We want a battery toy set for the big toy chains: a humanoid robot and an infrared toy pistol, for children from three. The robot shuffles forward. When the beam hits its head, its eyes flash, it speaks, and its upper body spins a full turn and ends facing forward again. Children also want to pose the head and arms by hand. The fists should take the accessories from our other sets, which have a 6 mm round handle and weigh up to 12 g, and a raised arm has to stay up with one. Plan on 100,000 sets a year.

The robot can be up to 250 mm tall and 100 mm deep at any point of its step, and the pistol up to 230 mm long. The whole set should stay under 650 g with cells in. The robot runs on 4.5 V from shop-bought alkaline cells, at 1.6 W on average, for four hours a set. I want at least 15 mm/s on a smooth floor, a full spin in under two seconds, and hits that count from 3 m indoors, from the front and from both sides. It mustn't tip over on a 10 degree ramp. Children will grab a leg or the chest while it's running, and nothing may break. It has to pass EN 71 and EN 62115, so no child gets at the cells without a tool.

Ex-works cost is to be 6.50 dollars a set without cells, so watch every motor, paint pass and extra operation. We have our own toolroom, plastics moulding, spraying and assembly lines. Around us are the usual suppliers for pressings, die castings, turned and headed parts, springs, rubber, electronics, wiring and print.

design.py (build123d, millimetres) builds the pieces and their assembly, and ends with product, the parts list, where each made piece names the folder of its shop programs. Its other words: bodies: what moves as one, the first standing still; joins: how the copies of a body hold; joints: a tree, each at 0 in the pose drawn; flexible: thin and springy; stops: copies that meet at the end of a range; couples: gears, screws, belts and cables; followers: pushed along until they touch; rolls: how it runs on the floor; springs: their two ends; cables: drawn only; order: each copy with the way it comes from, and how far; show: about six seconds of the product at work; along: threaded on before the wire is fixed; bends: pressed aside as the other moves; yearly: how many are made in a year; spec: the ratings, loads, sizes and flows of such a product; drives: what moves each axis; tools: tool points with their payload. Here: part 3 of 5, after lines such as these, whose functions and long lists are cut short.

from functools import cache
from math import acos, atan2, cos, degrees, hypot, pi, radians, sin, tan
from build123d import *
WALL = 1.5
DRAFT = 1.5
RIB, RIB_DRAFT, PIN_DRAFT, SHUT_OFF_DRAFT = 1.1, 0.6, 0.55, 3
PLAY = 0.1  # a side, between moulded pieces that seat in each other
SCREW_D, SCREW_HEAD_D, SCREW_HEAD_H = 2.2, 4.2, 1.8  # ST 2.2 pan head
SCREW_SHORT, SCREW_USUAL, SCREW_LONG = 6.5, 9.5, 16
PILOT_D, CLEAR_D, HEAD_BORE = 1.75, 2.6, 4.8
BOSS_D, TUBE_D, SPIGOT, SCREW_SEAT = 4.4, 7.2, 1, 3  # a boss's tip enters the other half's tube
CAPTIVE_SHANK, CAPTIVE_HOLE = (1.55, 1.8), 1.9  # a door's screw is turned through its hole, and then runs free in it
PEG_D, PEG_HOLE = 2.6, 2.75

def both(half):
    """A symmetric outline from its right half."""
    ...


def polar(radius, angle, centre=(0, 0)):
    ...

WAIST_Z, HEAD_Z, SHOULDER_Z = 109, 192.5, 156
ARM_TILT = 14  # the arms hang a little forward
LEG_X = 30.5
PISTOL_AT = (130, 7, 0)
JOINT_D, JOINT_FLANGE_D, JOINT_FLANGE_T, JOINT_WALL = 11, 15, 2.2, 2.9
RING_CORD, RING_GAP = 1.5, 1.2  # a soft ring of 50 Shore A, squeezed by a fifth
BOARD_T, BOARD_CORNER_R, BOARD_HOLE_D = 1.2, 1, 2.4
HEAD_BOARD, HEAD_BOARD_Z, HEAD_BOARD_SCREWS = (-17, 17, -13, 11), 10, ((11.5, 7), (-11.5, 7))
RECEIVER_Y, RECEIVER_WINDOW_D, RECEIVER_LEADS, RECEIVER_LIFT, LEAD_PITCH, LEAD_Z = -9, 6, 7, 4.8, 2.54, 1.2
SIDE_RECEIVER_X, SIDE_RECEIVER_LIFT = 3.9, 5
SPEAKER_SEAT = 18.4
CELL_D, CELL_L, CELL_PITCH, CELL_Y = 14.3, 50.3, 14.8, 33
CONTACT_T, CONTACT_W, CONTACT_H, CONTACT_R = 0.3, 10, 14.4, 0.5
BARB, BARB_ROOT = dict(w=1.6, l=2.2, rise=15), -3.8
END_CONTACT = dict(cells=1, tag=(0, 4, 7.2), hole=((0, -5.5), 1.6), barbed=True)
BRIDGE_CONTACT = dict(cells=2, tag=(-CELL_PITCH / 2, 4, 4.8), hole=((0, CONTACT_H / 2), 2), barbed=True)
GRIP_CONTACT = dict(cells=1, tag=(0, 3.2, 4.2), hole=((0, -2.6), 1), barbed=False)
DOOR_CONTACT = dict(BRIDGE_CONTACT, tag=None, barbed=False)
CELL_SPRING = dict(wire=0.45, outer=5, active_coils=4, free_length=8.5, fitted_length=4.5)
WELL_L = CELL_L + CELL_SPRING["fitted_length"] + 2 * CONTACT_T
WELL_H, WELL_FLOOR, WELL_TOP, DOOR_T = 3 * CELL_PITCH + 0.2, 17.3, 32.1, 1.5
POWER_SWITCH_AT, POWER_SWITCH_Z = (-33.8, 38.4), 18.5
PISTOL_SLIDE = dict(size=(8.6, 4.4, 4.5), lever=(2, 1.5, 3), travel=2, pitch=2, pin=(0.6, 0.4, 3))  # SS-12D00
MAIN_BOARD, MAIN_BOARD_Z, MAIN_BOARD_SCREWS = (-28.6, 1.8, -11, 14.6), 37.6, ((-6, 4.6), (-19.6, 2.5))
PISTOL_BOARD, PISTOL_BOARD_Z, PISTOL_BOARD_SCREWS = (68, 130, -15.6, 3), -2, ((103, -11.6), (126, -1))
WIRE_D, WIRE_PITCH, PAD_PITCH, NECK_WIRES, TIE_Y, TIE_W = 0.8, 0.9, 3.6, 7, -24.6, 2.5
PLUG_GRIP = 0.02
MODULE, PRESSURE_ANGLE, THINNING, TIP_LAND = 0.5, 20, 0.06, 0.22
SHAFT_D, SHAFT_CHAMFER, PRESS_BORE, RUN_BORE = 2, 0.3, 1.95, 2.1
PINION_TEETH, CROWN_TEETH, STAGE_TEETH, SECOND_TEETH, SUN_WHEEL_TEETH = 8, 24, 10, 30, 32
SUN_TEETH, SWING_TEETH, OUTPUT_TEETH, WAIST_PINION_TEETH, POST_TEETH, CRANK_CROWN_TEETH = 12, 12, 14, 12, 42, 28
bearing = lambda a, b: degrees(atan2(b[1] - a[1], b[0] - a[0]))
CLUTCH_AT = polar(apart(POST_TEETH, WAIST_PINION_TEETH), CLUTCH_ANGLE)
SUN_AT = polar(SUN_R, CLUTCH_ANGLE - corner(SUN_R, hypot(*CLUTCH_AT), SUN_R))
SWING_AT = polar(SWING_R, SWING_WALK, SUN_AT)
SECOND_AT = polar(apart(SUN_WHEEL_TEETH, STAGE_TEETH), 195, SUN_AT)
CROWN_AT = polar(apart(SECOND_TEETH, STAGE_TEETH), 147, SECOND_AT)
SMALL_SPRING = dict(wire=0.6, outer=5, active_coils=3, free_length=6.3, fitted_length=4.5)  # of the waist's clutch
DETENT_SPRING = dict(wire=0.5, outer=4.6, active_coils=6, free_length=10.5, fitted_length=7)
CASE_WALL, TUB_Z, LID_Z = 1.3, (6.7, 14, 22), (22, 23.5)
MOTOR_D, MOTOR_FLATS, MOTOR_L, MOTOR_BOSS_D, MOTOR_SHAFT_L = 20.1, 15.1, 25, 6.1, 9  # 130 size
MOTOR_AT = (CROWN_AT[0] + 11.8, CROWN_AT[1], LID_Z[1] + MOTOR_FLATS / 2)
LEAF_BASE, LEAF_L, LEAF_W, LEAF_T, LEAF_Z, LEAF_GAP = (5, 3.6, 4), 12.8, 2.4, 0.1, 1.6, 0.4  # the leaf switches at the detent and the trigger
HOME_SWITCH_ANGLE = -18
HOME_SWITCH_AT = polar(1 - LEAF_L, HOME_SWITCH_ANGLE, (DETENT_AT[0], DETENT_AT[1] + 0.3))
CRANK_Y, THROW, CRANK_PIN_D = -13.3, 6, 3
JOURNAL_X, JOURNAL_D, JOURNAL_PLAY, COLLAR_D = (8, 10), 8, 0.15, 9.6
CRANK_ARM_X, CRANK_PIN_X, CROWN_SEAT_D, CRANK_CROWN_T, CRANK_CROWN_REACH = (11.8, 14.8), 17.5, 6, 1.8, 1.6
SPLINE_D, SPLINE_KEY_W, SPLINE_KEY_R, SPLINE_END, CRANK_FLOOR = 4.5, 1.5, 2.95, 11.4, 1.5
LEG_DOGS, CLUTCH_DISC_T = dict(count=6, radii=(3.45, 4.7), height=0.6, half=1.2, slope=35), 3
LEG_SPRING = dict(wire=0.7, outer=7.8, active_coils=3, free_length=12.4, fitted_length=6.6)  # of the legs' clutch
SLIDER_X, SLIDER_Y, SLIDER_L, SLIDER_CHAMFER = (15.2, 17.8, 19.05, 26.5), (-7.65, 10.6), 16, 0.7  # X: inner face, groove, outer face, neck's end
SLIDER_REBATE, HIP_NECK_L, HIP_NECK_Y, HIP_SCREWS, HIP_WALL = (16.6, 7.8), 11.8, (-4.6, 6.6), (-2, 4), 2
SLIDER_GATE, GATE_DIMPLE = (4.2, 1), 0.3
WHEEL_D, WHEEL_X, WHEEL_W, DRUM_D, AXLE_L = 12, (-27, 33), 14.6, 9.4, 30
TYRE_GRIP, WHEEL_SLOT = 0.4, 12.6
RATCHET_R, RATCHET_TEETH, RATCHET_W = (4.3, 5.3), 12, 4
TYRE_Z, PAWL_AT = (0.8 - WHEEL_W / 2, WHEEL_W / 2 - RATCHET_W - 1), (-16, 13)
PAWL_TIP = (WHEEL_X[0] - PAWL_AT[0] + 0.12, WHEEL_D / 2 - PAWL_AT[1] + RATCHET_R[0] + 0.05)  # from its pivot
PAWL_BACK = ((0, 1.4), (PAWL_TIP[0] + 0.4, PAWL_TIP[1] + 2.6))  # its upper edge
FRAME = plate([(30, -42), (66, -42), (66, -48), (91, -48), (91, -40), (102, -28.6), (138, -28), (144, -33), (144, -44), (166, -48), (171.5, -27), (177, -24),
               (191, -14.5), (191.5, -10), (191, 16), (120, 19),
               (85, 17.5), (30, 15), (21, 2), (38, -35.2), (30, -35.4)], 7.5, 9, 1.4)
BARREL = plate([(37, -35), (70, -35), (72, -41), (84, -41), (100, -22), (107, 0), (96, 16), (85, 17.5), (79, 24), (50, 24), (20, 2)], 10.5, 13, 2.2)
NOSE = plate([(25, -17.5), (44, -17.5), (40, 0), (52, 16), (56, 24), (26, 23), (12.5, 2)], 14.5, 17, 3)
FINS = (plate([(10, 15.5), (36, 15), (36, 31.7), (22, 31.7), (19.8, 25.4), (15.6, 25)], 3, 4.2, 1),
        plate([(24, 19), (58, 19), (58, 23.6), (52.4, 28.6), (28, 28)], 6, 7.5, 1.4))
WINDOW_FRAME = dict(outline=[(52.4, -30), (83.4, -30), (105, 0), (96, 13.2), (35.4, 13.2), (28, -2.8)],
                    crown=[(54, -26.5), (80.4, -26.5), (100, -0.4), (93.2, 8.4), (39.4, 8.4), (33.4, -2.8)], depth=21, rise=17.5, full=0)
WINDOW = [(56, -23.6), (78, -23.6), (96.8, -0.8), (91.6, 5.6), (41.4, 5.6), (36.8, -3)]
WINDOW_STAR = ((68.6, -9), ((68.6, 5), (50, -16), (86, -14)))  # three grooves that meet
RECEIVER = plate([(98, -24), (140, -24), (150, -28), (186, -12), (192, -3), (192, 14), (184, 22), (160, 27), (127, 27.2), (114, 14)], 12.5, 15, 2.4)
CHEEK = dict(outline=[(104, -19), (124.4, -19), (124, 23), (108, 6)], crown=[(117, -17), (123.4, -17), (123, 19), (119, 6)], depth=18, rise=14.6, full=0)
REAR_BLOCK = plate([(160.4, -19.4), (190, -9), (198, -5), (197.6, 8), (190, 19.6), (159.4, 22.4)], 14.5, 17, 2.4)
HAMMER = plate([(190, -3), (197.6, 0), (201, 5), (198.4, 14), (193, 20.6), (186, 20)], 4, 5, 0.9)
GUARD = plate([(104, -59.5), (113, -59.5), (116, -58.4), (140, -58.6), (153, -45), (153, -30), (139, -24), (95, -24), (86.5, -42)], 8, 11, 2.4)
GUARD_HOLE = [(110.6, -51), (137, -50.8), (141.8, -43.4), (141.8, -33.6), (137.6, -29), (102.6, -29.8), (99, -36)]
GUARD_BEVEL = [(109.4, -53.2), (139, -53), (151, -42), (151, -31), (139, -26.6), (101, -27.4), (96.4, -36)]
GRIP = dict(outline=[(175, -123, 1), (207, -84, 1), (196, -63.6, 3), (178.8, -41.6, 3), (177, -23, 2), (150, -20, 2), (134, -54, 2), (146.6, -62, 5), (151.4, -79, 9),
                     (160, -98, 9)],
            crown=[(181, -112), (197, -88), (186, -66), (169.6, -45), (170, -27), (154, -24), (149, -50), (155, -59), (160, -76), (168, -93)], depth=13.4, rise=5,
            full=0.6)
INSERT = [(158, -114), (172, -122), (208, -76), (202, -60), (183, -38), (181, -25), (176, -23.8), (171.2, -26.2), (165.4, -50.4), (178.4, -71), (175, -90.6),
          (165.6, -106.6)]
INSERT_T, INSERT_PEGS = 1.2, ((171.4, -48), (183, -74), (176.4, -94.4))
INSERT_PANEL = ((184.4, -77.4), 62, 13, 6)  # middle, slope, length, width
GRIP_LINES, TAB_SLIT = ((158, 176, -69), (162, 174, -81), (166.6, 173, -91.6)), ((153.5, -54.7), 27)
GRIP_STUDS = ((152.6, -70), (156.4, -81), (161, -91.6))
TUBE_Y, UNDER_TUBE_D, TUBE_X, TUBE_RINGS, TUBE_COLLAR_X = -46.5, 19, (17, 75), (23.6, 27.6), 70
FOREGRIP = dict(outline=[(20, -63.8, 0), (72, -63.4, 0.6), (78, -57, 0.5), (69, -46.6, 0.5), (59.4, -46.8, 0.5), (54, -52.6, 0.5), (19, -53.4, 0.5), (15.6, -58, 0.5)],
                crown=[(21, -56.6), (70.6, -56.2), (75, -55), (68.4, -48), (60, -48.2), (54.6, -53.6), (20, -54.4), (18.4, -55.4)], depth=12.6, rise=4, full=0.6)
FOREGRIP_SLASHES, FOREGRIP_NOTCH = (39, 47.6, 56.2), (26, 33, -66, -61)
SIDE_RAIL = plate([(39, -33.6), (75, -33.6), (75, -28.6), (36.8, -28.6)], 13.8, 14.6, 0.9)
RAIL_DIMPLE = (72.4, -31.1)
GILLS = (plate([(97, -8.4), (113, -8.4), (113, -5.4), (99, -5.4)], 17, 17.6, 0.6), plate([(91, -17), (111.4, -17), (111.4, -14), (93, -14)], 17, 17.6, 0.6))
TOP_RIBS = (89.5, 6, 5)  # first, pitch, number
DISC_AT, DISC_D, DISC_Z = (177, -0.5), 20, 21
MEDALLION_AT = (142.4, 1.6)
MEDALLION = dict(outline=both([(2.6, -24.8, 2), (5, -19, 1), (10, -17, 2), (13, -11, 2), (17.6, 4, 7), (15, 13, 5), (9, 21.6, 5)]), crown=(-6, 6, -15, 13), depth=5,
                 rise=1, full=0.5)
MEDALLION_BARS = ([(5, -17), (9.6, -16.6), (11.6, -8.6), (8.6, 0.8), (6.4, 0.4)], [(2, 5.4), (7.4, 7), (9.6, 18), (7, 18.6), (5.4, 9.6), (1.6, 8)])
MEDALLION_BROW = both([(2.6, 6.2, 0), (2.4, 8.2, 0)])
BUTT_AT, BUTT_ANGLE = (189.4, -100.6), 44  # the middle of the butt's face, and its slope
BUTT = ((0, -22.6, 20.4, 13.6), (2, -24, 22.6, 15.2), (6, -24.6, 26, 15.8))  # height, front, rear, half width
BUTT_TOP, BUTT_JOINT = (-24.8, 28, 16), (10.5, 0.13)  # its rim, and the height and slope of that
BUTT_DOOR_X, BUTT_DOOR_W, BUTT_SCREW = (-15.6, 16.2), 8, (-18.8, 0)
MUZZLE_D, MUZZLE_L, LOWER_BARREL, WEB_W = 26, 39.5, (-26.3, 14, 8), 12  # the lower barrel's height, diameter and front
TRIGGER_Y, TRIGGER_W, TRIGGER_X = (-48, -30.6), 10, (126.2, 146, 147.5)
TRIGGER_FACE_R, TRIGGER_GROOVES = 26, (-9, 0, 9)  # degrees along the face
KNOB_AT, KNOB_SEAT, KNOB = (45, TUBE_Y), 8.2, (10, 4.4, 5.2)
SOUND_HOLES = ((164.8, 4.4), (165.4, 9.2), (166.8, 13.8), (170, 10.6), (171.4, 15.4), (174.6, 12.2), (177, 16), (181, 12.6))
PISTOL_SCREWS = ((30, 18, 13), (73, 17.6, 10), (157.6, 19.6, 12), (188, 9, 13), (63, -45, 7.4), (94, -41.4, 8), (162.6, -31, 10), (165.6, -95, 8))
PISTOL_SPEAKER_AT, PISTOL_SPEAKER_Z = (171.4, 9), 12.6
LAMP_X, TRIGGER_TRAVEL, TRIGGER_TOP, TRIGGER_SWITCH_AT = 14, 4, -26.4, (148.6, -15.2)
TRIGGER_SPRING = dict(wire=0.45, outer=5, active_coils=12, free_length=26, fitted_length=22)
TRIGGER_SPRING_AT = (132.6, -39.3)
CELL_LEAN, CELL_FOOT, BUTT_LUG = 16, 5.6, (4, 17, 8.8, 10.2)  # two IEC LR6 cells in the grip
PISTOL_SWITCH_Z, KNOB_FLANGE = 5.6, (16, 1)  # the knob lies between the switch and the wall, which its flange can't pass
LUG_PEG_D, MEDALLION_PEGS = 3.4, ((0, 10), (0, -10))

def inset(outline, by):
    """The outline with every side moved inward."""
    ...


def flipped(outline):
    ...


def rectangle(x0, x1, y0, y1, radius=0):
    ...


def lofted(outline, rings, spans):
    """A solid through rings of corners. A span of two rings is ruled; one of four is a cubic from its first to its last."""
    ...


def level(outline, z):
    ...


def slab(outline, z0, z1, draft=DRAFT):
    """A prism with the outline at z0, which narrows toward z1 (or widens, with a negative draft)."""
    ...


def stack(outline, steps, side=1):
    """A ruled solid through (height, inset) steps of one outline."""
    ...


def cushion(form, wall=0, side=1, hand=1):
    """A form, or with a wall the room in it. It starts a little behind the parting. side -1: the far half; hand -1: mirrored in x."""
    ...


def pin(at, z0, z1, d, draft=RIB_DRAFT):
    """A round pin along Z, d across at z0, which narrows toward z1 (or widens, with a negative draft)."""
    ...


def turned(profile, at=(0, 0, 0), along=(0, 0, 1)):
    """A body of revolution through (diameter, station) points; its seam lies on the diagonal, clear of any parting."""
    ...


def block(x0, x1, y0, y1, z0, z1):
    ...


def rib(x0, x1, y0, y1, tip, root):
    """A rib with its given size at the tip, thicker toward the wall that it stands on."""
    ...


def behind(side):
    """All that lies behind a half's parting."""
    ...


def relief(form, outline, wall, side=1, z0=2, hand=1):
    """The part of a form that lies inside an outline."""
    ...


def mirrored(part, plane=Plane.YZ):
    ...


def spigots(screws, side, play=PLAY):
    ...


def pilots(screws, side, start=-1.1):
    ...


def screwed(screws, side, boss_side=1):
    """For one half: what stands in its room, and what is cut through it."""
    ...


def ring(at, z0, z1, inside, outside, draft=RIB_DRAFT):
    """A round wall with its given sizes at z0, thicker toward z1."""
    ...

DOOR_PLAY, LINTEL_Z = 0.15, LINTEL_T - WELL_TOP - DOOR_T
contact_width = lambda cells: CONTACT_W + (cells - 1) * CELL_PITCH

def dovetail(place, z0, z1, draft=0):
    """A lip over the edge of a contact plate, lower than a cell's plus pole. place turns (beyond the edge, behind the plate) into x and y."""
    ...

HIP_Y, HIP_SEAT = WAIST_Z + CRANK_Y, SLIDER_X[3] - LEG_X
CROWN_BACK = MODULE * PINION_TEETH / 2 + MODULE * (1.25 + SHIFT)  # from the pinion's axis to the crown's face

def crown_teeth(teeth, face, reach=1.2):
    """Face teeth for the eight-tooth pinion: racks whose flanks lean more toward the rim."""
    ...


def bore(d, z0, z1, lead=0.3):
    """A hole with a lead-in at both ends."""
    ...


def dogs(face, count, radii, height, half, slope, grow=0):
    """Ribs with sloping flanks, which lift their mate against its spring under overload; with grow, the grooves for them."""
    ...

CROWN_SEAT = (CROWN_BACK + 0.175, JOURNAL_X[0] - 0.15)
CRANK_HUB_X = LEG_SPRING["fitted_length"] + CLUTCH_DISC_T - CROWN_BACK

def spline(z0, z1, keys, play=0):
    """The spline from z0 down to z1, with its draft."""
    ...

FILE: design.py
def crank_arm():
    with BuildPart() as arm:
        with BuildSketch(Plane.XY.offset(CRANK_ARM_X[0])):
            Circle(COLLAR_D / 2)
            SlotCenterPoint((0, THROW / 2), (0, 0), CRANK_PIN_D + 0.6)
        extrude(amount=CRANK_ARM_X[1] - CRANK_ARM_X[0])
        add(turned([(CRANK_PIN_D, CRANK_ARM_X[1] - 0.5), (CRANK_PIN_D, CRANK_PIN_X - 0.3), (CRANK_PIN_D - 0.6, CRANK_PIN_X)], (0, THROW, 0)))
    return arm.part


def cross_shaft_coring():
    return turned([(5, CRANK_ARM_X[1] + 0.1), (4.8, JOURNAL_X[0] + 1), (2.8, JOURNAL_X[0]), (2.6, 1)])


def make_cross_shaft():
    collar = JOURNAL_X[1] + 0.15
    with BuildPart() as shaft:
        add(crank_arm())
        add(turned([(CROWN_SEAT_D, CROWN_SEAT[0]), (CROWN_SEAT_D, CROWN_SEAT[1]), (JOURNAL_D, CROWN_SEAT[1]), (JOURNAL_D, collar), (COLLAR_D - 0.1, collar),
                    (COLLAR_D, CRANK_ARM_X[0])]))
        add([*spline(CROWN_SEAT[0], -SPLINE_END, [0]), *spline(CROWN_SEAT[0], 0.2 - CRANK_HUB_X, [1, 2])[1:]])
        add([cross_shaft_coring(), pin((0, 0), -SPLINE_END - 0.1, SCREW_USUAL - 0.5 - SPLINE_END, PILOT_D, PIN_DRAFT)], mode=Mode.SUBTRACT)
    return shaft.part


def make_crank_crown_gear():
    """Its face lies on z = 0. It runs free on the cross shaft, and drives it through the dogs, which slip at about 65 mN m."""
    rim, hub = MODULE * CRANK_CROWN_TEETH + 2 * CRANK_CROWN_REACH + 0.4, CROWN_BACK - CROWN_SEAT[1]
    with BuildPart() as gear:
        add(turned([(COLLAR_D - 0.1, hub), (COLLAR_D, -CRANK_CROWN_T), (rim, -CRANK_CROWN_T), (rim, 0)]))
        add([*crown_teeth(CRANK_CROWN_TEETH, 0, CRANK_CROWN_REACH), *dogs(0, **LEG_DOGS)])
        add(bore(CROWN_SEAT_D + JOURNAL_PLAY, hub, 0, 0.15), mode=Mode.SUBTRACT)
    return gear.part


ON_CROWN = Location(Plane((0, 0, CROWN_BACK), x_dir=(0, 1, 0), z_dir=(0, 0, -1)))  # from the crown gear's face to the cross shaft


def disc_grooves():
    return dogs(0, **dict(LEG_DOGS, radii=(SPLINE_D / 2 - 0.2, LEG_DOGS["radii"][1])), grow=0.03)


def disc_spline():
    return [ON_CROWN.inverse() * way for way in spline(CROWN_SEAT[0], CROWN_BACK - CLUTCH_DISC_T - 0.1, range(3), 0.1)]


def make_clutch_disc():
    with BuildPart() as disc:
        add(pin((0, 0), 0, CLUTCH_DISC_T, 2 * LEG_DOGS["radii"][1]))
        add([*disc_grooves(), *disc_spline()], mode=Mode.SUBTRACT)
    return disc.part


def make_crank():
    floor = SPLINE_END + CRANK_FLOOR
    with BuildPart() as crank:
        add(crank_arm())
        add(turned([(JOURNAL_D - 0.1, CRANK_HUB_X), (JOURNAL_D, JOURNAL_X[0]), (JOURNAL_D, CRANK_ARM_X[0] + 0.1)]))
        add([Rot(180, 0, 0) * way for way in spline(0.1 - CRANK_HUB_X, -SPLINE_END, [0], 0.08)], mode=Mode.SUBTRACT)
        add(turned([(CLEAR_D, SPLINE_END - 1), (CLEAR_D, floor), (HEAD_BORE, floor), (HEAD_BORE + 0.1, CRANK_ARM_X[1] + 0.1)]), mode=Mode.SUBTRACT)
    return crank.part


def slider_pockets(grow=0):
    low, high = HIP_NECK_Y
    return [slab(inset(rectangle(*sorted((hand * 2.5, hand * (HIP_NECK_L / 2 - 1.4))), low + 1.5, high - 1.5, 0.5), -grow), SLIDER_X[3] + 1, SLIDER_X[1] - 0.4 - grow,
                 RIB_DRAFT) for hand in (1, -1)]


def make_leg_slider():
    """The crank's pin works in its upright groove; its plate runs in the pelvis's channel, and its neck carries the leg."""
    inner, groove_floor, face, end = SLIDER_X
    groove, (step_x, step_y) = CRANK_PIN_D / 2 + PLAY, SLIDER_REBATE
    with BuildPart() as slider:
        add(stack(rectangle(-SLIDER_L / 2, SLIDER_L / 2, *SLIDER_Y, 1), [(inner, 0.035), (face - SLIDER_CHAMFER, 0), (face, SLIDER_CHAMFER)]))
        add(stack(rectangle(-HIP_NECK_L / 2, HIP_NECK_L / 2, *HIP_NECK_Y, 0.6), [(face - 0.5, 0), (end - 0.4, 0.07), (end, 0.4)]))
        add([block(-groove, groove, -20, step_y, 0, groove_floor), block(-20, 20, step_y, 20, 0, step_x)], mode=Mode.SUBTRACT)
        add([*slider_pockets(), *(pin((0, y), end + 0.1, groove_floor + 0.6, PILOT_D, PIN_DRAFT) for y in HIP_SCREWS)], mode=Mode.SUBTRACT)
        add(pin(SLIDER_GATE, inner - 0.1, inner + GATE_DIMPLE, 3.2, 15), mode=Mode.SUBTRACT)  # sinks the gate's mark below the crank's way
    return slider.part


def make_wheel():
    step = WHEEL_W / 2 - RATCHET_W
    with BuildPart() as wheel:
        with BuildSketch(Plane.XY.offset(step)):
            Polygon(*[polar(r, 90 + 360 * k / RATCHET_TEETH) for k in range(RATCHET_TEETH) for r in RATCHET_R], align=None)
        extrude(amount=RATCHET_W - 0.3)
        add(turned([(4.2, -WHEEL_W / 2), (4.2, 0.3 - WHEEL_W / 2), (DRUM_D - 0.8, 0.3 - WHEEL_W / 2), (DRUM_D, 0.8 - WHEEL_W / 2), (DRUM_D + 0.2, step - 1),
                    (RATCHET_R[1] * 2 + 0.2, step - 1), (RATCHET_R[1] * 2 + 0.2, step), (4.2, step), (4.2, WHEEL_W / 2)]))
        add([ring((0, 0), -1, -8, 4.4, 7), ring((0, 0), 1, 8, 4.4, 6.6), bore(RUN_BORE + 0.05, -WHEEL_W / 2, WHEEL_W / 2)], mode=Mode.SUBTRACT)
    return wheel.part


def make_tyre():
    """Stretched on the wheel by a twentieth; its bore is shown free, and its tread as fitted"""
    z0, z1 = TYRE_Z
    with BuildPart() as tyre:
        add(turned([(WHEEL_D - 0.6, z0), (WHEEL_D, z0 + 0.4), (WHEEL_D, z1)]))
        add(pin((0, 0), z0 - 1, z1 + 1, DRUM_D - TYRE_GRIP, 0), mode=Mode.SUBTRACT)
    return tyre.part

def make_pawl():
    """Its weight lays it on the front wheel's ratchet, so that the boot rolls forward only."""
    x, y = PAWL_TIP
    with BuildPart() as pawl:
        with BuildSketch(Plane.XY.offset(WHEEL_W / 2 - RATCHET_W + 0.5)):
            Polygon((x, y), (x + 0.3, y + 0.06), (x + 3, y + 0.9), (0, -1.2), *PAWL_BACK, (x, y + 2), align=None)
        extrude(amount=2.8)
        add(turned([(4.4, -WHEEL_W / 2), (4.6, WHEEL_W / 2 - RATCHET_W + 0.5), (4.5, WHEEL_W / 2)]))
        add(bore(RUN_BORE + 0.05, -WHEEL_W / 2, WHEEL_W / 2), mode=Mode.SUBTRACT)
    return pawl.part


def contact_outline(kind):
    half = contact_width(kind["cells"]) / 2
    outline = [(half, 0), (half, CONTACT_H), (-half, CONTACT_H), (-half, 0)]
    if kind["tag"]:
        x, width, length = kind["tag"]
        outline += [(x - width / 2, 0), (x - width / 2, -length), (x + width / 2, -length), (x + width / 2, 0)]
    return outline


def contact(kind):
    at, d = kind["hole"]
    with BuildPart() as plate_:
        with BuildSketch() as outline:
            Polygon(*contact_outline(kind), align=None)
            fillet(outline.vertices(), CONTACT_R)
            with Locations(at):
                Circle(d / 2, mode=Mode.SUBTRACT)
        extrude(amount=CONTACT_T)
        if kind["barbed"]:
            root, half = Pos(kind["tag"][0], BARB_ROOT, CONTACT_T / 2), BARB["w"] / 2
            add(root * block(-half, half, 0, BARB["l"], -1, 1), mode=Mode.SUBTRACT)
            add(root * Rot(BARB["rise"], 0, 0) * block(-half, half, -0.05, BARB["l"], -CONTACT_T / 2, CONTACT_T / 2))
    return plate_.part


def make_end_contact():
    return contact(END_CONTACT)


def make_bridge_contact():
    return contact(BRIDGE_CONTACT)


def make_grip_contact():
    return contact(GRIP_CONTACT)


def make_door_contact():
    return contact(DOOR_CONTACT)


def coil(spring):
    """The room that a spring's coils take up when it is fitted."""
    with BuildPart() as tube:
        with BuildSketch():
            Circle(spring["outer"] / 2)
            Circle(spring["outer"] / 2 - spring["wire"], mode=Mode.SUBTRACT)
        extrude(amount=spring["fitted_length"])
    return tube.part


def make_cell_spring():
    return coil(CELL_SPRING)


def make_small_spring():
    return coil(SMALL_SPRING)


def make_detent_spring():
    return coil(DETENT_SPRING)


def make_leg_clutch_spring():
    return coil(LEG_SPRING)


def board(size, screws):
    with BuildPart() as laminate:
        with BuildSketch():
            with Locations(((size[0] + size[1]) / 2, (size[2] + size[3]) / 2)):
                RectangleRounded(size[1] - size[0], size[3] - size[2], BOARD_CORNER_R)
            with Locations(*screws):
                Circle(BOARD_HOLE_D / 2, mode=Mode.SUBTRACT)
        extrude(amount=BOARD_T)
    return laminate.part


def make_main_board():
    return board(MAIN_BOARD, MAIN_BOARD_SCREWS)


def make_head_board():
    return board(HEAD_BOARD, HEAD_BOARD_SCREWS)


# ---------------------------------------------------------------- pistol
BUTT_PLACE = Location(Plane((*BUTT_AT, 0), x_dir=(*polar(1, BUTT_ANGLE), 0), z_dir=(*polar(1, BUTT_ANGLE + 90), 0)))
GRIP_CELLS = Pos(*BUTT_AT) * Rot(0, 0, BUTT_ANGLE - CELL_LEAN)  # Y runs along the cells
GRIP_CONTACT_Y = CELL_FOOT + WELL_L
LUG_PEG_AT = tuple((BUTT_PLACE * Pos(BUTT_LUG[0], 0, BUTT_LUG[1])).position)[:2]
PISTOL_FORMS = (FRAME, BARREL, NOSE, *FINS, WINDOW_FRAME, RECEIVER, CHEEK, REAR_BLOCK, HAMMER, GUARD, FOREGRIP)


def above_butt(form, side):
    slope = atan2(BUTT_JOINT[1], 1)
    plane = Plane((BUTT_PLACE * Pos(0, 0, BUTT_JOINT[0] + 0.03)).position, z_dir=(*polar(1, BUTT_ANGLE + 90 + degrees(slope)), -side * tan(radians(RIB_DRAFT))))
    return form.split(plane)


def along_barrel(profile, y):
    return turned(profile, (0, y, 0), (1, 0, 0))


def guard_hole(side, wall=0):
    hole, bevel = inset(GUARD_HOLE, -wall), inset(GUARD_BEVEL, -wall)
    rings = [level(inset(hole, 0.1), -side * 4), level(inset(hole, -0.2), side * (7 - wall / 2)), level(bevel, side * (13.6 - wall / 2)),
             level(inset(bevel, -0.4), side * 26)]
    return lofted(GUARD_HOLE, rings, [(0, 1), (1, 2), (2, 3)])


def muzzle_form(wall=0, end=MUZZLE_L):
    """The two barrels and the web between them."""
    y, d, front = LOWER_BARREL
    d, upper, half = d - 2 * wall, MUZZLE_D - 2 * wall, WEB_W / 2 - wall
    web = [[Vector(x, v, way * (half + grow)) for v, way in ((y, -1), (0, -1), (0, 1), (y, 1))] for x, grow in ((front + 1 + wall, -0.3), (end, 0))]
    return [along_barrel([(upper - 4.4, wall), (upper - 0.8, 4 + wall / 2), (upper, end)], 0),
            along_barrel([(d - 3.4, front + wall), (d - 0.6, front + 2.4 + wall / 2), (d, end)], y), lofted(rectangle(0, 1, 0, 1), web, [(0, 1)])]


def trigger_way(side):
    return slab(rectangle(128, TRIGGER_X[1] + 0.5, TRIGGER_Y[0] - 0.48, TRIGGER_Y[1] + 0.48), -side, side * (TRIGGER_W / 2 + 0.2), SHUT_OFF_DRAFT)


def knob_seat(wall=0):
    return slab(inset(rectangle(KNOB_AT[0] - 9.6, KNOB_AT[0] + 7.8, TUBE_Y - 2.7, TUBE_Y + 2.7, 0.9), -wall), KNOB_SEAT - wall, 12, -DRAFT)


def knob_slot():
    x, y = (KNOB[0] + PISTOL_SLIDE["travel"]) / 2 + 0.25, KNOB[1] / 2 + 0.15
    return Pos(*KNOB_AT) * slab(rectangle(-x, x, -y, y, y), PISTOL_SWITCH_Z, KNOB_SEAT + 1, -RIB_DRAFT)


def switch_cradle():
    """Two posts of the right half, which take the slide switch by its ends."""
    length, width, height = PISTOL_SLIDE["size"]
    x, y, floor = length / 2 + PLAY, width / 2 + PLAY, PISTOL_SWITCH_Z - height
    pocket = slab(rectangle(-x, x, -y, y), floor, PISTOL_SWITCH_Z, -RIB_DRAFT)
    return [Pos(*KNOB_AT) * (rib(way * 3, way * (x + RIB), -y - RIB, y + RIB, floor + 2.5, -8.2) - pocket) for way in (1, -1)]


FOREGRIP_GAP = rectangle(18.4, 62, -59, -49.6)  # joins the rooms of foregrip and tube


def pistol_room(side, wall):
    forms = [cushion(form, wall, side) for form in (*PISTOL_FORMS, GRIP)] + [slab(inset(FOREGRIP_GAP, wall), -side * 1.7, side * (5.6 - wall))]
    return [*forms, along_barrel([(UNDER_TUBE_D - 2 * wall - 0.7, x) for x in (TUBE_X[0] + wall, TUBE_X[1] - wall)], TUBE_Y),
            pin(DISC_AT, side * 10, side * (DISC_Z - 1 - wall), DISC_D - 2 * wall, DRAFT)]


def pistol_ribs(side):
    start, far, ear = -side * 4, side * 30, MUZZLE_L - WALL
    spring_end, spring_y = TRIGGER_SPRING_AT[0] + TRIGGER_SPRING["fitted_length"], TRIGGER_SPRING_AT[1]
    stop = TRIGGER_X[2] + TRIGGER_TRAVEL
    ribs = [rib(x, x + RIB, *ys, start, far) for x in (ear - RIB - 0.25, MUZZLE_L + 0.25) for ys in ((12, 26), (-22, -13))]
    ribs += [rib(TRIGGER_X[1] - RIB - 0.1, TRIGGER_X[1] - 0.1, -52, -27, start, far), rib(stop + 0.1, stop + 1.2, spring_y - 5, spring_y + 5, start, far),
             rib(spring_end + 0.05, spring_end + 1.15, spring_y - 5, spring_y + 5, start, far)]
    ribs += [rib(stop + 0.6, spring_end + 0.6, spring_y + way * 3.7, spring_y + way * 4.8, start, far) for way in (1, -1)]
    (x, y), (length, width, height) = TRIGGER_SWITCH_AT, LEAF_BASE
    ribs += [rib(x, x + height + 0.6, y - 0.7, y + 0.7, side * (width / 2 + 0.02), far),
             rib(x + height + 0.1, x + height + 0.1 + RIB, y - length / 2, y + length / 2, start, far)]
    ribs += [GRIP_CELLS * rib(*xs, GRIP_CONTACT_Y + 0.05, GRIP_CONTACT_Y + 1.3, start, far) for xs in (((-14, -9), (-5.6, 5.6), (9, 14)) if side > 0 else ((-14, 14),))]
    cells = Solid.extrude(Face(Wire.make_polygon([(x, 0, z) for x, z in both([(10.6, -7.4), (14.8, -3.2), (14.8, 3.2), (10.6, 7.4)])])), (0, 70, 0))
    ribs += [GRIP_CELLS * (rib(-22, 24, y, y + RIB, -side * 2, far) - cells) for y in (30, 46)]
    ribs += [pin(LUG_PEG_AT, side * (BUTT_LUG[2] - 0.6), far, LUG_PEG_D, -RIB_DRAFT)]
    if side > 0:
        ribs += [ring(PISTOL_SPEAKER_AT, PISTOL_SPEAKER_Z - 1.6, far, 20.4, 22.4, DRAFT), ring(PISTOL_SPEAKER_AT, PISTOL_SPEAKER_Z, far, 17.6, 21.4, DRAFT)]
        ribs += [knob_seat(WALL - 0.1)]
    else:
        ribs += [pin(at, PISTOL_BOARD_Z, far, BOSS_D, -RIB_DRAFT) for at in PISTOL_BOARD_SCREWS]
        for x in (-CELL_PITCH / 2, CELL_PITCH / 2):
            ribs += [GRIP_CELLS * rib(x - 2, x + 2, GRIP_CONTACT_Y - 1, GRIP_CONTACT_Y + 0.5, -CONTACT_H / 2, far)]
            ribs += [GRIP_CELLS * dovetail(lambda a, b: (x + way * (CONTACT_W / 2 + a), GRIP_CONTACT_Y + b), -2, -20) for way in (1, -1)]
    return ribs


def pistol_notches(side):
    spring = along_barrel([(TRIGGER_SPRING["outer"] + 0.4, x) for x in (TRIGGER_X[2], TRIGGER_X[2] + TRIGGER_TRAVEL + 2)], TRIGGER_SPRING_AT[1])
    return [*muzzle_form(-PLAY, MUZZLE_L + 0.1), trigger_way(side), spring, along_barrel([(2.6, -50), (2.6, TUBE_X[0] + 3)], TUBE_Y)]


def sound_holes():
    return [pin(at, REAR_BLOCK["depth"] - WALL - 0.01, 22, 1.9, -DRAFT) for at in SOUND_HOLES]


def pistol_windows(side):
    x, y = MEDALLION_AT
    holes = [slab(WINDOW, side * 17, side * 24, -DRAFT), *(pin((x + a, y + b), side * 12, side * 17, PEG_HOLE, 0) for a, b in MEDALLION_PEGS),
             *(pin(at, side * 9, side * 17, PEG_HOLE, 0) for at in INSERT_PEGS)]
    if side > 0:
        holes += sound_holes()
        holes += [Pos(*TAB_SLIT[0]) * Rot(0, 0, TAB_SLIT[1]) * block(-3.2, 3.2, -0.55, 0.55, 8, 17), knob_slot()]
    return holes


def pistol_half(side):
    standing, holes = screwed(PISTOL_SCREWS, side)
    tube = [(UNDER_TUBE_D - 2.4, TUBE_X[0]), (UNDER_TUBE_D - 0.2, TUBE_X[0] + 1.4)]
    for x in TUBE_RINGS:
        tube += [(UNDER_TUBE_D, x), (UNDER_TUBE_D - 1.1, x + 0.5), (UNDER_TUBE_D - 1.1, x + 1.5), (UNDER_TUBE_D, x + 2)]
    tube += [(UNDER_TUBE_D + 0.1, TUBE_COLLAR_X - 0.3), (UNDER_TUBE_D + 1.4, TUBE_COLLAR_X), (UNDER_TUBE_D + 1.4, TUBE_X[1] - 0.5), (UNDER_TUBE_D - 6, TUBE_X[1])]
    disc = [(DISC_D + 0.4, 12), (DISC_D, DISC_Z - 1), (DISC_D - 2, DISC_Z), (13.6, DISC_Z), (12.4, DISC_Z - 1), (8.6, DISC_Z - 1), (7, DISC_Z + 0.2), (3, DISC_Z + 0.7)]
    with BuildPart() as room:
        for form in pistol_room(side, WALL):
            add(form)
        add(guard_hole(side, WALL), mode=Mode.SUBTRACT)
        for feature in standing + pistol_ribs(side):
            add(feature, mode=Mode.SUBTRACT)
    with BuildPart() as half:
        add(above_butt(cushion(GRIP, 0, side), side))
        for at in GRIP_STUDS:
            add(above_butt(cushion(GRIP, -0.6, side), side) & pin(at, -side * 0.5, side * 20, 9.4, DRAFT))
        for x0, x1, y in GRIP_LINES:
            add(slab(rectangle(x0, x1, y - 0.5, y + 0.5), side * 8, side * 16, -DRAFT) - cushion(GRIP, 0.35, side), mode=Mode.SUBTRACT)
        for form in (*PISTOL_FORMS, SIDE_RAIL, *GILLS):
            add(cushion(form, 0, side))
        for outline in (*([(x - 1, -66), (x + 1, -66), (x + 8, -57.4), (x + 6, -57.4)] for x in FOREGRIP_SLASHES), rectangle(*FOREGRIP_NOTCH)):
            add(slab(outline, -side * 1.2, side * 16, -DRAFT) - cushion(FOREGRIP, 0.55, side), mode=Mode.SUBTRACT)
        add(turned([(1.6, SIDE_RAIL["depth"] - 0.6), (2.6, SIDE_RAIL["depth"] + 0.1)], (*RAIL_DIMPLE, 0), (0, 0, side)), mode=Mode.SUBTRACT)
        first, pitch, count = TOP_RIBS
        add([stack([(x + 1, 11), (x + 4, 11), (x + 2.4, 20.4), (x - 0.6, 20.4)], [(-1, 0), (8.6, 0.2), (10.2, 0.8)], side)
             for x in (first + k * pitch for k in range(count))])
        add([along_barrel(tube, TUBE_Y), turned(disc, (*DISC_AT, 0), (0, 0, side))])
        add(room.part, mode=Mode.SUBTRACT)
        add([behind(side), guard_hole(side)], mode=Mode.SUBTRACT)
        if side > 0:
            add(spigots(PISTOL_SCREWS, side, 2 * PLAY))
            holes += [knob_seat()]
        else:
            add(switch_cradle())
            holes += pilots([(*at, SCREW_SHORT + 2) for at in PISTOL_BOARD_SCREWS], side)
        for cut in pistol_notches(side):
            add(cut, mode=Mode.SUBTRACT)
        add(holes + pistol_windows(side), mode=Mode.SUBTRACT)
    return half.part


def make_pistol_left():
    return pistol_half(1)


def make_pistol_right():
    return pistol_half(-1)


@cache
def make_left_grip_insert():
    at, slope, length, width = INSERT_PANEL
    with BuildPart() as insert:
        add(above_butt(cushion(GRIP, -INSERT_T), 1) & slab(INSERT, -0.5, 20, 0.6))
        add(cushion(GRIP, -INSERT_T - 0.4) & Pos(*at) * Rot(0, 0, slope) * slab(rectangle(-length / 2, length / 2, -width / 2, width / 2, width / 2), 9, 20))
        add([cushion(GRIP, -0.04), behind(1)], mode=Mode.SUBTRACT)
        add([turned([(PEG_D - 0.6, GRIP["depth"] - 2.4), (PEG_D, GRIP["depth"] - 2), (PEG_D, GRIP["depth"] + 0.5)], (*at, 0)) for at in INSERT_PEGS])
    return insert.part


def make_right_grip_insert():
    return mirrored(make_left_grip_insert(), Plane.XY)


@cache
def make_left_window():
    seat = WINDOW_FRAME["depth"] - WALL
    with BuildPart() as window:
        add(slab(inset(WINDOW, -0.9), seat - 0.02, seat - 1.2))
        add(slab(inset(WINDOW, 0.02), seat - 0.5, seat + 0.9))
        hub, ends = WINDOW_STAR
        for end in ends:
            groove = stack(rectangle(-0.5, hypot(end[0] - hub[0], end[1] - hub[1]) - 1.6, -0.5, 0.5), [(seat + 0.2, 0), (seat + 1.2, -0.7)])
            add(Pos(*hub) * Rot(0, 0, bearing(hub, end)) * groove, mode=Mode.SUBTRACT)
    return window.part


def make_right_window():
    return mirrored(make_left_window(), Plane.XY)


def medallion_room(wall):
    return cushion(dict(MEDALLION, outline=both([(8.6, -16, 3), (13, -10.6, 2), (17.6, 4, 7), (15, 13, 5), (9, 21.6, 5)])), wall)


def make_medallion():
    with BuildPart() as hollow:
        add(medallion_room(WALL))
        add([pin(at, -3, 9, PEG_D + 0.3, 0) for at in MEDALLION_PEGS], mode=Mode.SUBTRACT)
    with BuildPart() as medallion:
        add(cushion(MEDALLION))
        for bar in MEDALLION_BARS:
            for outline in (bar, flipped(bar)):
                add(relief(MEDALLION, outline, -0.8, z0=1))
        add(relief(MEDALLION, MEDALLION_BROW, -0.5, z0=1))
        add(stack([polar(5.6, a) for a in range(0, 360, 60)], [(3.6, 0), (5.4, 0.1), (6, 0.9)]))
        add(stack([polar(3.4, a) for a in range(0, 360, 60)], [(5.5, 0.4), (6.1, 0)]), mode=Mode.SUBTRACT)
        add(turned([(4.6, 0.5), (4.4, 3.4), (2.6, 4.4)], (0, -20.6, 0)))
        add([hollow.part, behind(1)], mode=Mode.SUBTRACT)
        add([turned([(PEG_D - 0.6, -2.6), (PEG_D, -2.2), (PEG_D, 0.5)], (*at, 0)) for at in MEDALLION_PEGS])
    return medallion.part


def make_muzzle():
    ear = MUZZLE_L - WALL
    with BuildPart() as room:
        add(muzzle_form(WALL, MUZZLE_L + 1))
        add(along_barrel([(15, 0), (13, 3.6), (7.8, 4), (7.4, LAMP_X)], 0), mode=Mode.SUBTRACT)
    with BuildPart() as muzzle:
        add(muzzle_form())
        add([block(ear, MUZZLE_L, 10, 16.6, -5, 5), block(ear, MUZZLE_L, -21, -14, -9, 9)])
        add(room.part, mode=Mode.SUBTRACT)
        add(along_barrel([(13, -1), (10.4, 2), (5.3, 2.4), (5.06, 8), (5.24, LAMP_X + 1)], 0), mode=Mode.SUBTRACT)
        for count, y, d, x in ((10, 0, MUZZLE_D, 0), (6, LOWER_BARREL[0], LOWER_BARREL[1], LOWER_BARREL[2])):
            flute = lofted(rectangle(0, 1, 0, 1), [[Vector(x + s, d / 2 + r, z) for r, z in ((low, -half), (3, -half - 1.5), (3, half + 1.5), (low, half))]
                                                   for s, low, half in ((-1, -1, 1.3), (12, -0.75, 1.1))], [(0, 1)])
            add([Pos(0, y, 0) * Rot(360 * (k + 0.5) / count, 0, 0) * flute for k in range(count) if not (y == 0 and k in (4, 5) or y and k in (0, 5))],
                mode=Mode.SUBTRACT)
    return muzzle.part


def trigger_form(wall, x0, x1):
    section = rectangle(*TRIGGER_Y, -TRIGGER_W / 2, TRIGGER_W / 2)
    return lofted(rectangle(0, 10, 0, 10, 1), [[Vector(x, y, z) for y, z, _ in inset(section, by)] for x, by in ((x0, wall + 0.22), (x1, wall))], [(0, 1)])


def make_trigger():
    low, (front, flange, rear) = TRIGGER_Y[0], TRIGGER_X
    y, half = TRIGGER_SPRING_AT[1], TRIGGER_W / 2
    centre = (front + 1.4 - TRIGGER_FACE_R, y)
    with BuildPart() as room:
        add(trigger_form(WALL, front + 3, rear + 1))
        add(along_barrel([(5.2, front), (5, TRIGGER_SPRING_AT[0]), (3.9, TRIGGER_SPRING_AT[0]), (3.6, TRIGGER_SPRING_AT[0] + 5)], y), mode=Mode.SUBTRACT)
    with BuildPart() as trigger:
        add(trigger_form(0, front, rear - 0.5))
        add(pin(centre, -9, 9, 2 * TRIGGER_FACE_R, 0), mode=Mode.SUBTRACT)
        add([pin(polar(TRIGGER_FACE_R - 0.5, angle, centre), -9, 9, 1.7, 0) for angle in TRIGGER_GROOVES], mode=Mode.SUBTRACT)
        add(block(flange, rear, low - 0.1, TRIGGER_TOP, -half - 1.4, half + 1.4))
        add([room.part, along_barrel([(1.55, front + 3.2), (1.8, front + 14)], y)], mode=Mode.SUBTRACT)
    return trigger.part


def knob_pockets(grow=0):
    """The socket for the switch's lever, between two corings."""
    length, width, height = PISTOL_SLIDE["lever"]
    x, y = length / 2 + 0.08, width / 2 + 0.2
    return [slab(inset(rectangle(*xs, -y, y), -grow), -1, height + 0.3 + grow, RIB_DRAFT) for xs in ((-x, x), (x + 1, x + 2.6), (-x - 2.6, -x - 1))]


def make_switch_knob():
    with BuildPart() as knob:
        add(stack(rectangle(-KNOB[0] / 2, KNOB[0] / 2, -KNOB[1] / 2, KNOB[1] / 2, 2.2), [(0, 0), (KNOB[2] - 0.9, 0.05), (KNOB[2] - 0.4, 0.5)]))
        add([stack(rectangle(x - 0.6, x + 0.6, -1.4, 1.4), [(KNOB[2] - 0.8, 0), (KNOB[2] + 0.1, 0.15)]) for x in (-1.8, 0, 1.8)])
        add(slab(rectangle(-KNOB_FLANGE[0] / 2, KNOB_FLANGE[0] / 2, -KNOB[1] / 2 - 0.4, KNOB[1] / 2 + 0.4, 0.6), 0, KNOB_FLANGE[1]))
        add(knob_pockets(), mode=Mode.SUBTRACT)
    return knob.part


def butt_form(wall=0):
    oval = lambda x0, x1, half: inset([(x0, -half * 0.8, 13), (x0 + 26, -half, 13), (x1, -half * 0.92, 8), (x1, half * 0.92, 8), (x0 + 26, half, 13),
                                       (x0, half * 0.8, 13)], wall)
    rings = [level(oval(*size), z + wall * share) for (z, *size), share in zip(BUTT, (1.9, 0.9, 0))]
    top = [Vector(x, y, BUTT_JOINT[0] + BUTT_JOINT[1] * x + bool(wall)) for x, y, _ in oval(*BUTT_TOP)]
    return lofted([(-24, -12, 6.4), (2, -15, 13), (24, -14, 9), (24, 14, 9), (2, 15, 13), (-24, 12, 6.4)], [*rings, top], [(0, 1), (1, 2), (2, 3)])


BUTT_DOOR = [(BUTT_SCREW[0] - 2.8, -2.9, 2), (BUTT_DOOR_X[0] - 0.8, -2.9, 0.4), (BUTT_DOOR_X[0] - 0.8, -BUTT_DOOR_W - 0.8, 2),
             (BUTT_DOOR_X[1] + 0.05, -BUTT_DOOR_W - 0.8, 1.2)]
BUTT_DOOR += [(x, -y, r) for x, y, r in BUTT_DOOR[::-1]]
BUTT_FLOOR, TONGUE_X, TONGUE_W, TONGUE_T = WALL * 1.9, (13.9, 18.5), 14, 1.2


def butt_opening():
    return slab(rectangle(*BUTT_DOOR_X, -BUTT_DOOR_W, BUTT_DOOR_W, 1.6), 1, 4, 0)


def tongue_pocket(grow=0):
    half = TONGUE_W / 2 + 0.3
    return slab(inset(rectangle(TONGUE_X[0], TONGUE_X[1] + 0.4, -half, half, 0.5), -grow), DOOR_T - 0.05 - grow, 5, -RIB_DRAFT)


def lug_holes(length=3):
    return [turned([(LUG_PEG_D + 0.25, BUTT_LUG[2] - 0.01), (LUG_PEG_D + 0.25, BUTT_LUG[2] + length)], (BUTT_LUG[0], 0, BUTT_LUG[1]), (0, way, 0)) for way in (1, -1)]


def make_butt():
    with BuildPart() as room:
        add(butt_form(WALL))
        add(pin(BUTT_SCREW, 7.2, 0, BOSS_D, -RIB_DRAFT), mode=Mode.SUBTRACT)
    with BuildPart() as butt:
        add(butt_form())
        add(room.part, mode=Mode.SUBTRACT)
        add([slab(rectangle(BUTT_LUG[0] - 4.4, BUTT_LUG[0] + 4.4, *sorted((way * (BUTT_LUG[2] + 0.001), way * BUTT_LUG[3]))), BUTT_FLOOR - 0.5, BUTT_LUG[1] + 4.4,
                  RIB_DRAFT) for way in (1, -1)])
        add(slab(rectangle(-1.7, 2.3, BUTT_DOOR_W, BUTT_DOOR_W + 1.4, 0.5), DOOR_T, -1, -DRAFT), mode=Mode.SUBTRACT)  # room for the door's gate mark
        add([slab(BUTT_DOOR, DOOR_T, -1, -DRAFT), butt_opening(), tongue_pocket(), pin(BUTT_SCREW, 0, 9, PILOT_D, 0), *lug_holes()], mode=Mode.SUBTRACT)
    return butt.part


def make_butt_door():
    """A wide tongue lies behind the butt's rear edge; three wedges stand the door contact square to the cells."""
    (root, tip), top, slope = TONGUE_X, DOOR_T + TONGUE_T, tan(radians(CELL_LEAN))
    seat = lambda x: CELL_FOOT / cos(radians(CELL_LEAN)) - slope * x
    tongue = [(root, DOOR_T), (tip, DOOR_T), (tip, top - 0.4), (tip - 1.6, top), (root + 0.8, top), (root, top - 0.8)]
    with BuildPart() as door:
        add(slab(inset(BUTT_DOOR, DOOR_PLAY), DOOR_T, 0))
        add(lofted(tongue, [[Vector(x, way * TONGUE_W / 2, z) for x, z in tongue] for way in (-1, 1)], [(0, 1)]))
        for y in (-4.2, 0, 4.2):
            sides = [[Vector(x, y + way * (0.7 - 0.011 * z), z) for x, z in ((-10.4, 1), (12.6, 1), (12.5, seat(12.5)), (-10.2, seat(-10.2)))] for way in (-1, 1)]
            add(lofted(rectangle(0, 1, 0, 1), sides, [(0, 1)]))
        add(pin((CELL_FOOT * sin(radians(CELL_LEAN)), 0), 1, seat(0) + 0.3, 1.8))
        add(pin(BUTT_SCREW, -1, 3, CAPTIVE_HOLE, 0), mode=Mode.SUBTRACT)
    return door.part


def make_trigger_spring():
    return coil(TRIGGER_SPRING)


def make_pistol_board():
    return board(PISTOL_BOARD, PISTOL_BOARD_SCREWS)


# ---------------------------------------------------------------- bought parts
def revolved(profile):
    with BuildPart() as part:
        add(turned(profile))
    return part.part


def make_screw(length, captive=False):
    d, free = CAPTIVE_SHANK
    shank = [(SCREW_D, -free), (d, -free), (d, 0)] if captive else [(SCREW_D, 0)]
    with BuildPart() as screw:
        add(turned([(0.4, -length), (SCREW_D, 0.8 * SCREW_D - length), *shank, (SCREW_HEAD_D, 0), (SCREW_HEAD_D, 1.05), (2.8, SCREW_HEAD_H)]))
        with Locations((0, 0, SCREW_HEAD_H)):
            Box(2, 0.5, 1.9, mode=Mode.SUBTRACT)
            Box(0.5, 2, 1.9, mode=Mode.SUBTRACT)
    return screw.part


def make_dowel(length):
    return revolved([(1.6, 0), (SHAFT_D, 0.2), (SHAFT_D, length - 0.2), (1.6, length)])


def make_cell():
    return revolved([(CELL_D - 0.8, 0), (CELL_D, 0.5), (CELL_D, CELL_L - 1.7), (CELL_D - 0.8, CELL_L - 1.2), (5.1, CELL_L - 1.2), (5.1, CELL_L)])


def make_o_ring(d=JOINT_D, cord=RING_CORD):
    with BuildPart() as o_ring:
        Torus((d + cord) / 2, cord / 2)
    return o_ring.part


def make_infrared_lamp():
    with BuildPart() as lamp:
        add(turned([(5.8, 0), (5.8, 1), (5, 1), (5, 6.1)]))
        with Locations((0, 0, 6.1)):
            Sphere(2.5)
        add(block(-1.5, 1.5, -0.25, 0.25, -4, 0))
    return lamp.part


def receiver(reach):
    """Its lens lies on the axis, and its three leads run along y."""
    with BuildPart() as body:
        add(block(-2.5, 2.5, -2.4, 4.55, 0, 2.8))
        with Locations((0, 0, 2.8)):
            Sphere(2)
        add([block(x - 0.25, x + 0.25, 4, reach, LEAD_Z - 0.2, LEAD_Z + 0.2) for x in (-LEAD_PITCH, 0, LEAD_PITCH)])
    return body.part


def make_receiver():
    with BuildPart() as bent:  # it lies on its back, with its leads bent down
        add(receiver(RECEIVER_LEADS + 0.25))
        add([block(x - 0.25, x + 0.25, RECEIVER_LEADS - 0.25, RECEIVER_LEADS + 0.25, -RECEIVER_LIFT, LEAD_Z) for x in (-LEAD_PITCH, 0, LEAD_PITCH)])
    return bent.part


def make_side_receiver():
    return receiver(SIDE_RECEIVER_LIFT)


def plug_room(series, ways, grip=0):
    """What a plug fills of its socket, and beyond the mouth, which lies on y = 0."""
    half = (ways - 1) * series["pitch"] / 2 + series["margin"] - 0.5 + grip
    return block(-half, half, -series["proud"], series["plug"] - series["proud"], 0.4, series["height"] - 0.5)


def make_socket(series, ways):
    half = (ways - 1) * series["pitch"] / 2 + series["margin"]
    with BuildPart() as socket:
        add(block(-half, half, 0, series["depth"], 0, series["height"]))
        add(plug_room(series, ways), mode=Mode.SUBTRACT)
    return socket.part


def make_plug(series, ways):
    with BuildPart() as plug:
        add(plug_room(series, ways, PLUG_GRIP))
    return plug.part


MOTOR_TAG_X = 6.6


def make_motor():
    with BuildPart() as motor:
        for less, top, length in ((0, 0, MOTOR_L - 5), (1, 5 - MOTOR_L, 5)):  # can and end cap
            with BuildSketch(Plane.XY.offset(top)):
                Circle((MOTOR_D - less) / 2)
                Rectangle(MOTOR_D, MOTOR_FLATS - less, mode=Mode.INTERSECT)
            extrude(amount=-length)
        fillet(motor.faces().sort_by(Axis.Z)[-1].edges(), 0.9)
        add([pin((0, 0), 0, 1.6, MOTOR_BOSS_D, 0), pin((0, 0), -MOTOR_L, -MOTOR_L - 1.5, MOTOR_BOSS_D, 0)])
        add([block(x - 0.2, x + 0.2, -1, 1, -MOTOR_L - 3, -MOTOR_L) for x in (-MOTOR_TAG_X, MOTOR_TAG_X)])
        add(pin((0, 0), -2.6, 2, SHAFT_D + 0.04, 0), mode=Mode.SUBTRACT)
    return motor.part


def make_motor_shaft():
    return revolved([(SHAFT_D, -2.5), (SHAFT_D, MOTOR_SHAFT_L - 0.2), (SHAFT_D - 0.4, MOTOR_SHAFT_L)])


# Speakers: diameter, depth, the gasket's width and height, the basket's depth and floor, the magnet's cup, the vents
SPEAKER, PISTOL_SPEAKER = (28, 5, 2, 0.6, 2.6, 22, 13.5, 2.2), (20, 4, 1.6, 0.5, 2, 14.6, 10, 1.6)


def make_speaker_basket(d, depth, rim, rim_h, tray, floor, cup, vent):
    a, b, g = d / 2 - rim - 0.8, floor / 2, -rim_h
    with BuildPart() as basket:
        with BuildSketch(Plane.XZ):
            with BuildLine():
                Polyline((0, -tray), (b, -tray), (a, g), (d / 2, g), (d / 2, g - 0.5), (a + 0.5, g - 0.5), (b + 0.4, -tray - 0.5), (0, -tray - 0.5), close=True)
            make_face()
        revolve(axis=Axis.Z)
        with PolarLocations((cup + floor) / 4, 6):
            Cylinder(vent / 2, 100, mode=Mode.SUBTRACT)
        with Locations((0, 0, -depth)):
            Cylinder(cup / 2, depth - tray, align=(Align.CENTER, Align.CENTER, Align.MIN))
        fillet(basket.edges().group_by(Axis.Z)[0], 0.5)
    return basket.part


def make_speaker_cone(d, depth, rim, rim_h, tray, floor, cup, vent):
    a, g, c, roll, low = d / 2 - rim, -rim_h, cup * 0.36, 0.07 * d, 0.6 - tray
    with BuildPart() as cone:
        with BuildSketch(Plane.XZ):
            with BuildLine():
                for up in (0, 0.25):
                    Line((a - 0.02, g + up), (a - 0.8, g + up))
                    ThreePointArc((a - 0.8, g + up), (a - 0.8 - roll / 2, g + up + 0.1 * roll), (a - 0.8 - roll, g + up))
                    Line((a - 0.8 - roll, g + up), (c, low + up))
                    ThreePointArc((c, low + up), (c / 2, low + up + 0.19 * c), (0, low + up + 0.25 * c))
                Line((a - 0.02, g), (a - 0.02, g + 0.25))
                Line((0, low + 0.25 * c), (0, low + 0.25 * c + 0.25))
            make_face()
        revolve(axis=Axis.Z)
    return cone.part

def make_speaker_gasket(d, depth, rim, rim_h, *_):
    with BuildPart() as gasket:
        with BuildSketch():
            Circle(d / 2)
            Circle(d / 2 - rim, mode=Mode.SUBTRACT)
        extrude(amount=-rim_h)
    return gasket.part


def speaker_pads(d, depth, rim, rim_h, tray, floor, cup, vent):
    return [(hand * cup * 0.1, -(floor + cup) / 4, -tray - 1.1) for hand in (1, -1)]


def make_speaker_terminals(d, depth, rim, rim_h, tray, floor, cup, vent):
    wide, top = (floor - cup) / 2 - 0.6, (Align.CENTER, Align.CENTER, Align.MAX)
    with BuildPart() as terminals:
        with Locations((0, -(floor + cup) / 4, -tray - 0.5)):
            Box(cup * 0.38, wide, 0.6, align=top)
        with Locations(*speaker_pads(d, depth, rim, rim_h, tray, floor, cup, vent)):
            Cylinder(min(wide, cup * 0.2) * 0.4, 0.2, align=top)
    return terminals.part


def make_slide_switch(kind):
    (length, width, height), (x, y, reach) = kind["size"], kind["pin"]
    with BuildPart() as body:  # its face lies on z = 0
        add(block(-length / 2, length / 2, -width / 2, width / 2, -height, 0))
        add([Pos(k * kind["pitch"], 0) * block(-x / 2, x / 2, -y / 2, y / 2, -height - reach, -height) for k in (-1, 0, 1)])
        Box(kind["lever"][0] + kind["travel"] + 0.04, kind["lever"][1] + 0.2, 2, mode=Mode.SUBTRACT)
    return body.part


def make_switch_lever(kind):
    length, width, height = kind["lever"]
    with BuildPart() as lever:
        add(Pos(-kind["travel"] / 2, 0) * block(-length / 2, length / 2, -width / 2, width / 2, -0.95, height))
    return lever.part


def make_cable_tie():
    """Drawn round the wires above the neck's bore, which it can't pass: it takes their pull."""
    length = (NECK_WIRES - 1) * WIRE_PITCH
    with BuildPart() as tie:
        with BuildSketch():
            SlotCenterToCenter(length, WIRE_D + 2)
            SlotCenterToCenter(length, WIRE_D, mode=Mode.SUBTRACT)
        extrude(amount=TIE_W / 2, both=True)
        with Locations((0, WIRE_D / 2 + 0.5, 0)):
            Box(4, 3.6, 4.4, align=(Align.CENTER, Align.MIN, Align.CENTER))
        with Locations((0, WIRE_D / 2 + 1, 0)):
            Box(2.2, 4, TIE_W + 0.2, align=(Align.CENTER, Align.MIN, Align.CENTER), mode=Mode.SUBTRACT)
    return tie.part


def make_leaf_switch():
    with BuildPart() as base:
        Box(*LEAF_BASE, align=(Align.CENTER, Align.CENTER, Align.MIN))
        add([block(-5.5, -LEAF_BASE[0] / 2, y - 0.5, y + 0.5, 2, 2.2) for y in (-1, 1)])
    return base.part


def make_leaves():
    """They close after 0.4 mm, and then bend together: the detent presses them 0.8 mm, the trigger 1.3."""
    with BuildPart() as leaves:
        add([block(LEAF_BASE[0] / 2, LEAF_L, -LEAF_W / 2, LEAF_W / 2, z, z + LEAF_T) for z in (LEAF_Z, LEAF_Z + LEAF_T + LEAF_GAP)])
    return leaves.part

# ---------------------------------------------------------------- places
STAND, OVER = Rot(90, 0, 0), Rot(180, 0, 0)
TRUNK, GEARBOX, HEAD = Pos(0, 0, WAIST_Z) * STAND, Pos(0, 0, WAIST_Z), Pos(0, 0, HEAD_Z) * STAND
ARM, MAIN = Pos(0, 0, SHOULDER_Z) * Rot(90 - ARM_TILT, 0, 0), GEARBOX * Pos(0, 0, MAIN_BOARD_Z)
PISTOL_FEET = FOREGRIP["outline"][0][:2], tuple((BUTT_PLACE * Pos(BUTT[1][1], 0, BUTT[1][0])).position)
PISTOL_TILT = -bearing(*PISTOL_FEET)
PISTOL = Pos(*PISTOL_AT) * STAND * Rot(0, 0, PISTOL_TILT) * Pos(*PISTOL_FEET[0]).inverse()
SIDEWAYS = Location(Plane((0, 0, 0), x_dir=(0, 1, 0), z_dir=(1, 0, 0)))
LEG = {hand: Pos(hand * LEG_X, 0, 0) * SIDEWAYS for hand in (1, -1)}
HIP = Pos(0, 0, HIP_Y)
CROSS_SHAFT, CRANK = (HIP * Rot(0, angle, 0) * SIDEWAYS for angle in (0, 180))
MOTOR = GEARBOX * Location(Plane(MOTOR_AT, x_dir=(0, 1, 0), z_dir=(-1, 0, 0)))
POWER_SWITCH = TRUNK * Pos(*POWER_SWITCH_AT, -POWER_SWITCH_Z) * Rot(0, 0, 90) * OVER
PISTOL_SWITCH = PISTOL * Pos(*KNOB_AT, PISTOL_SWITCH_Z)
TRIGGER_SWITCH = PISTOL * Location(Plane((*TRIGGER_SWITCH_AT, 0), x_dir=(0, -1, 0), z_dir=(1, 0, 0)))
HEAD_SPEAKER, SIDE_SPEAKER = HEAD * Pos(0, 0, -SPEAKER_SEAT) * Rot(0, 180, 0), PISTOL * Pos(*PISTOL_SPEAKER_AT, PISTOL_SPEAKER_Z)
HOME_SWITCH = GEARBOX * Pos(*HOME_SWITCH_AT, LID_Z[1]) * Rot(0, 0, HOME_SWITCH_ANGLE)
GRIP_WELL = PISTOL * GRIP_CELLS
facing = lambda at, along, x_dir=None: Location(Plane(at, x_dir=x_dir, z_dir=along))
flip = lambda hand: OVER if hand < 0 else Pos()
on_pin = lambda at, angle=0, z=0: GEARBOX * Pos(*at, z) * Rot(0, 0, angle)
from_behind = lambda frame, screws, hand=1, seat=SCREW_SEAT: [frame * Pos(hand * s[0], s[1], -seat) * OVER for s in screws]


def meshed(angle, teeth, at, mate_teeth, mate_at):
    """The angle at which a gear's mate stands, so that a gap faces each tooth."""
    way = bearing(at, mate_at)
    return way + 180 + 180 / mate_teeth + (way - angle) * teeth / mate_teeth


SWING_ANGLE = meshed(0, OUTPUT_TEETH, (0, 0), SWING_TEETH, SWING_AT)
SUN_ANGLE = meshed(SWING_ANGLE, SWING_TEETH, SWING_AT, SUN_TEETH, SUN_AT)
SECOND_ANGLE = meshed(SUN_ANGLE, SUN_WHEEL_TEETH, SUN_AT, STAGE_TEETH, SECOND_AT)
CROWN_ANGLE = meshed(SECOND_ANGLE, SECOND_TEETH, SECOND_AT, STAGE_TEETH, CROWN_AT)
PINION_ANGLE = (180 / CROWN_TEETH - CROWN_ANGLE) * CROWN_TEETH / PINION_TEETH
WAIST_PINION_ANGLE = meshed(0, POST_TEETH, (0, 0), WAIST_PINION_TEETH, CLUTCH_AT)
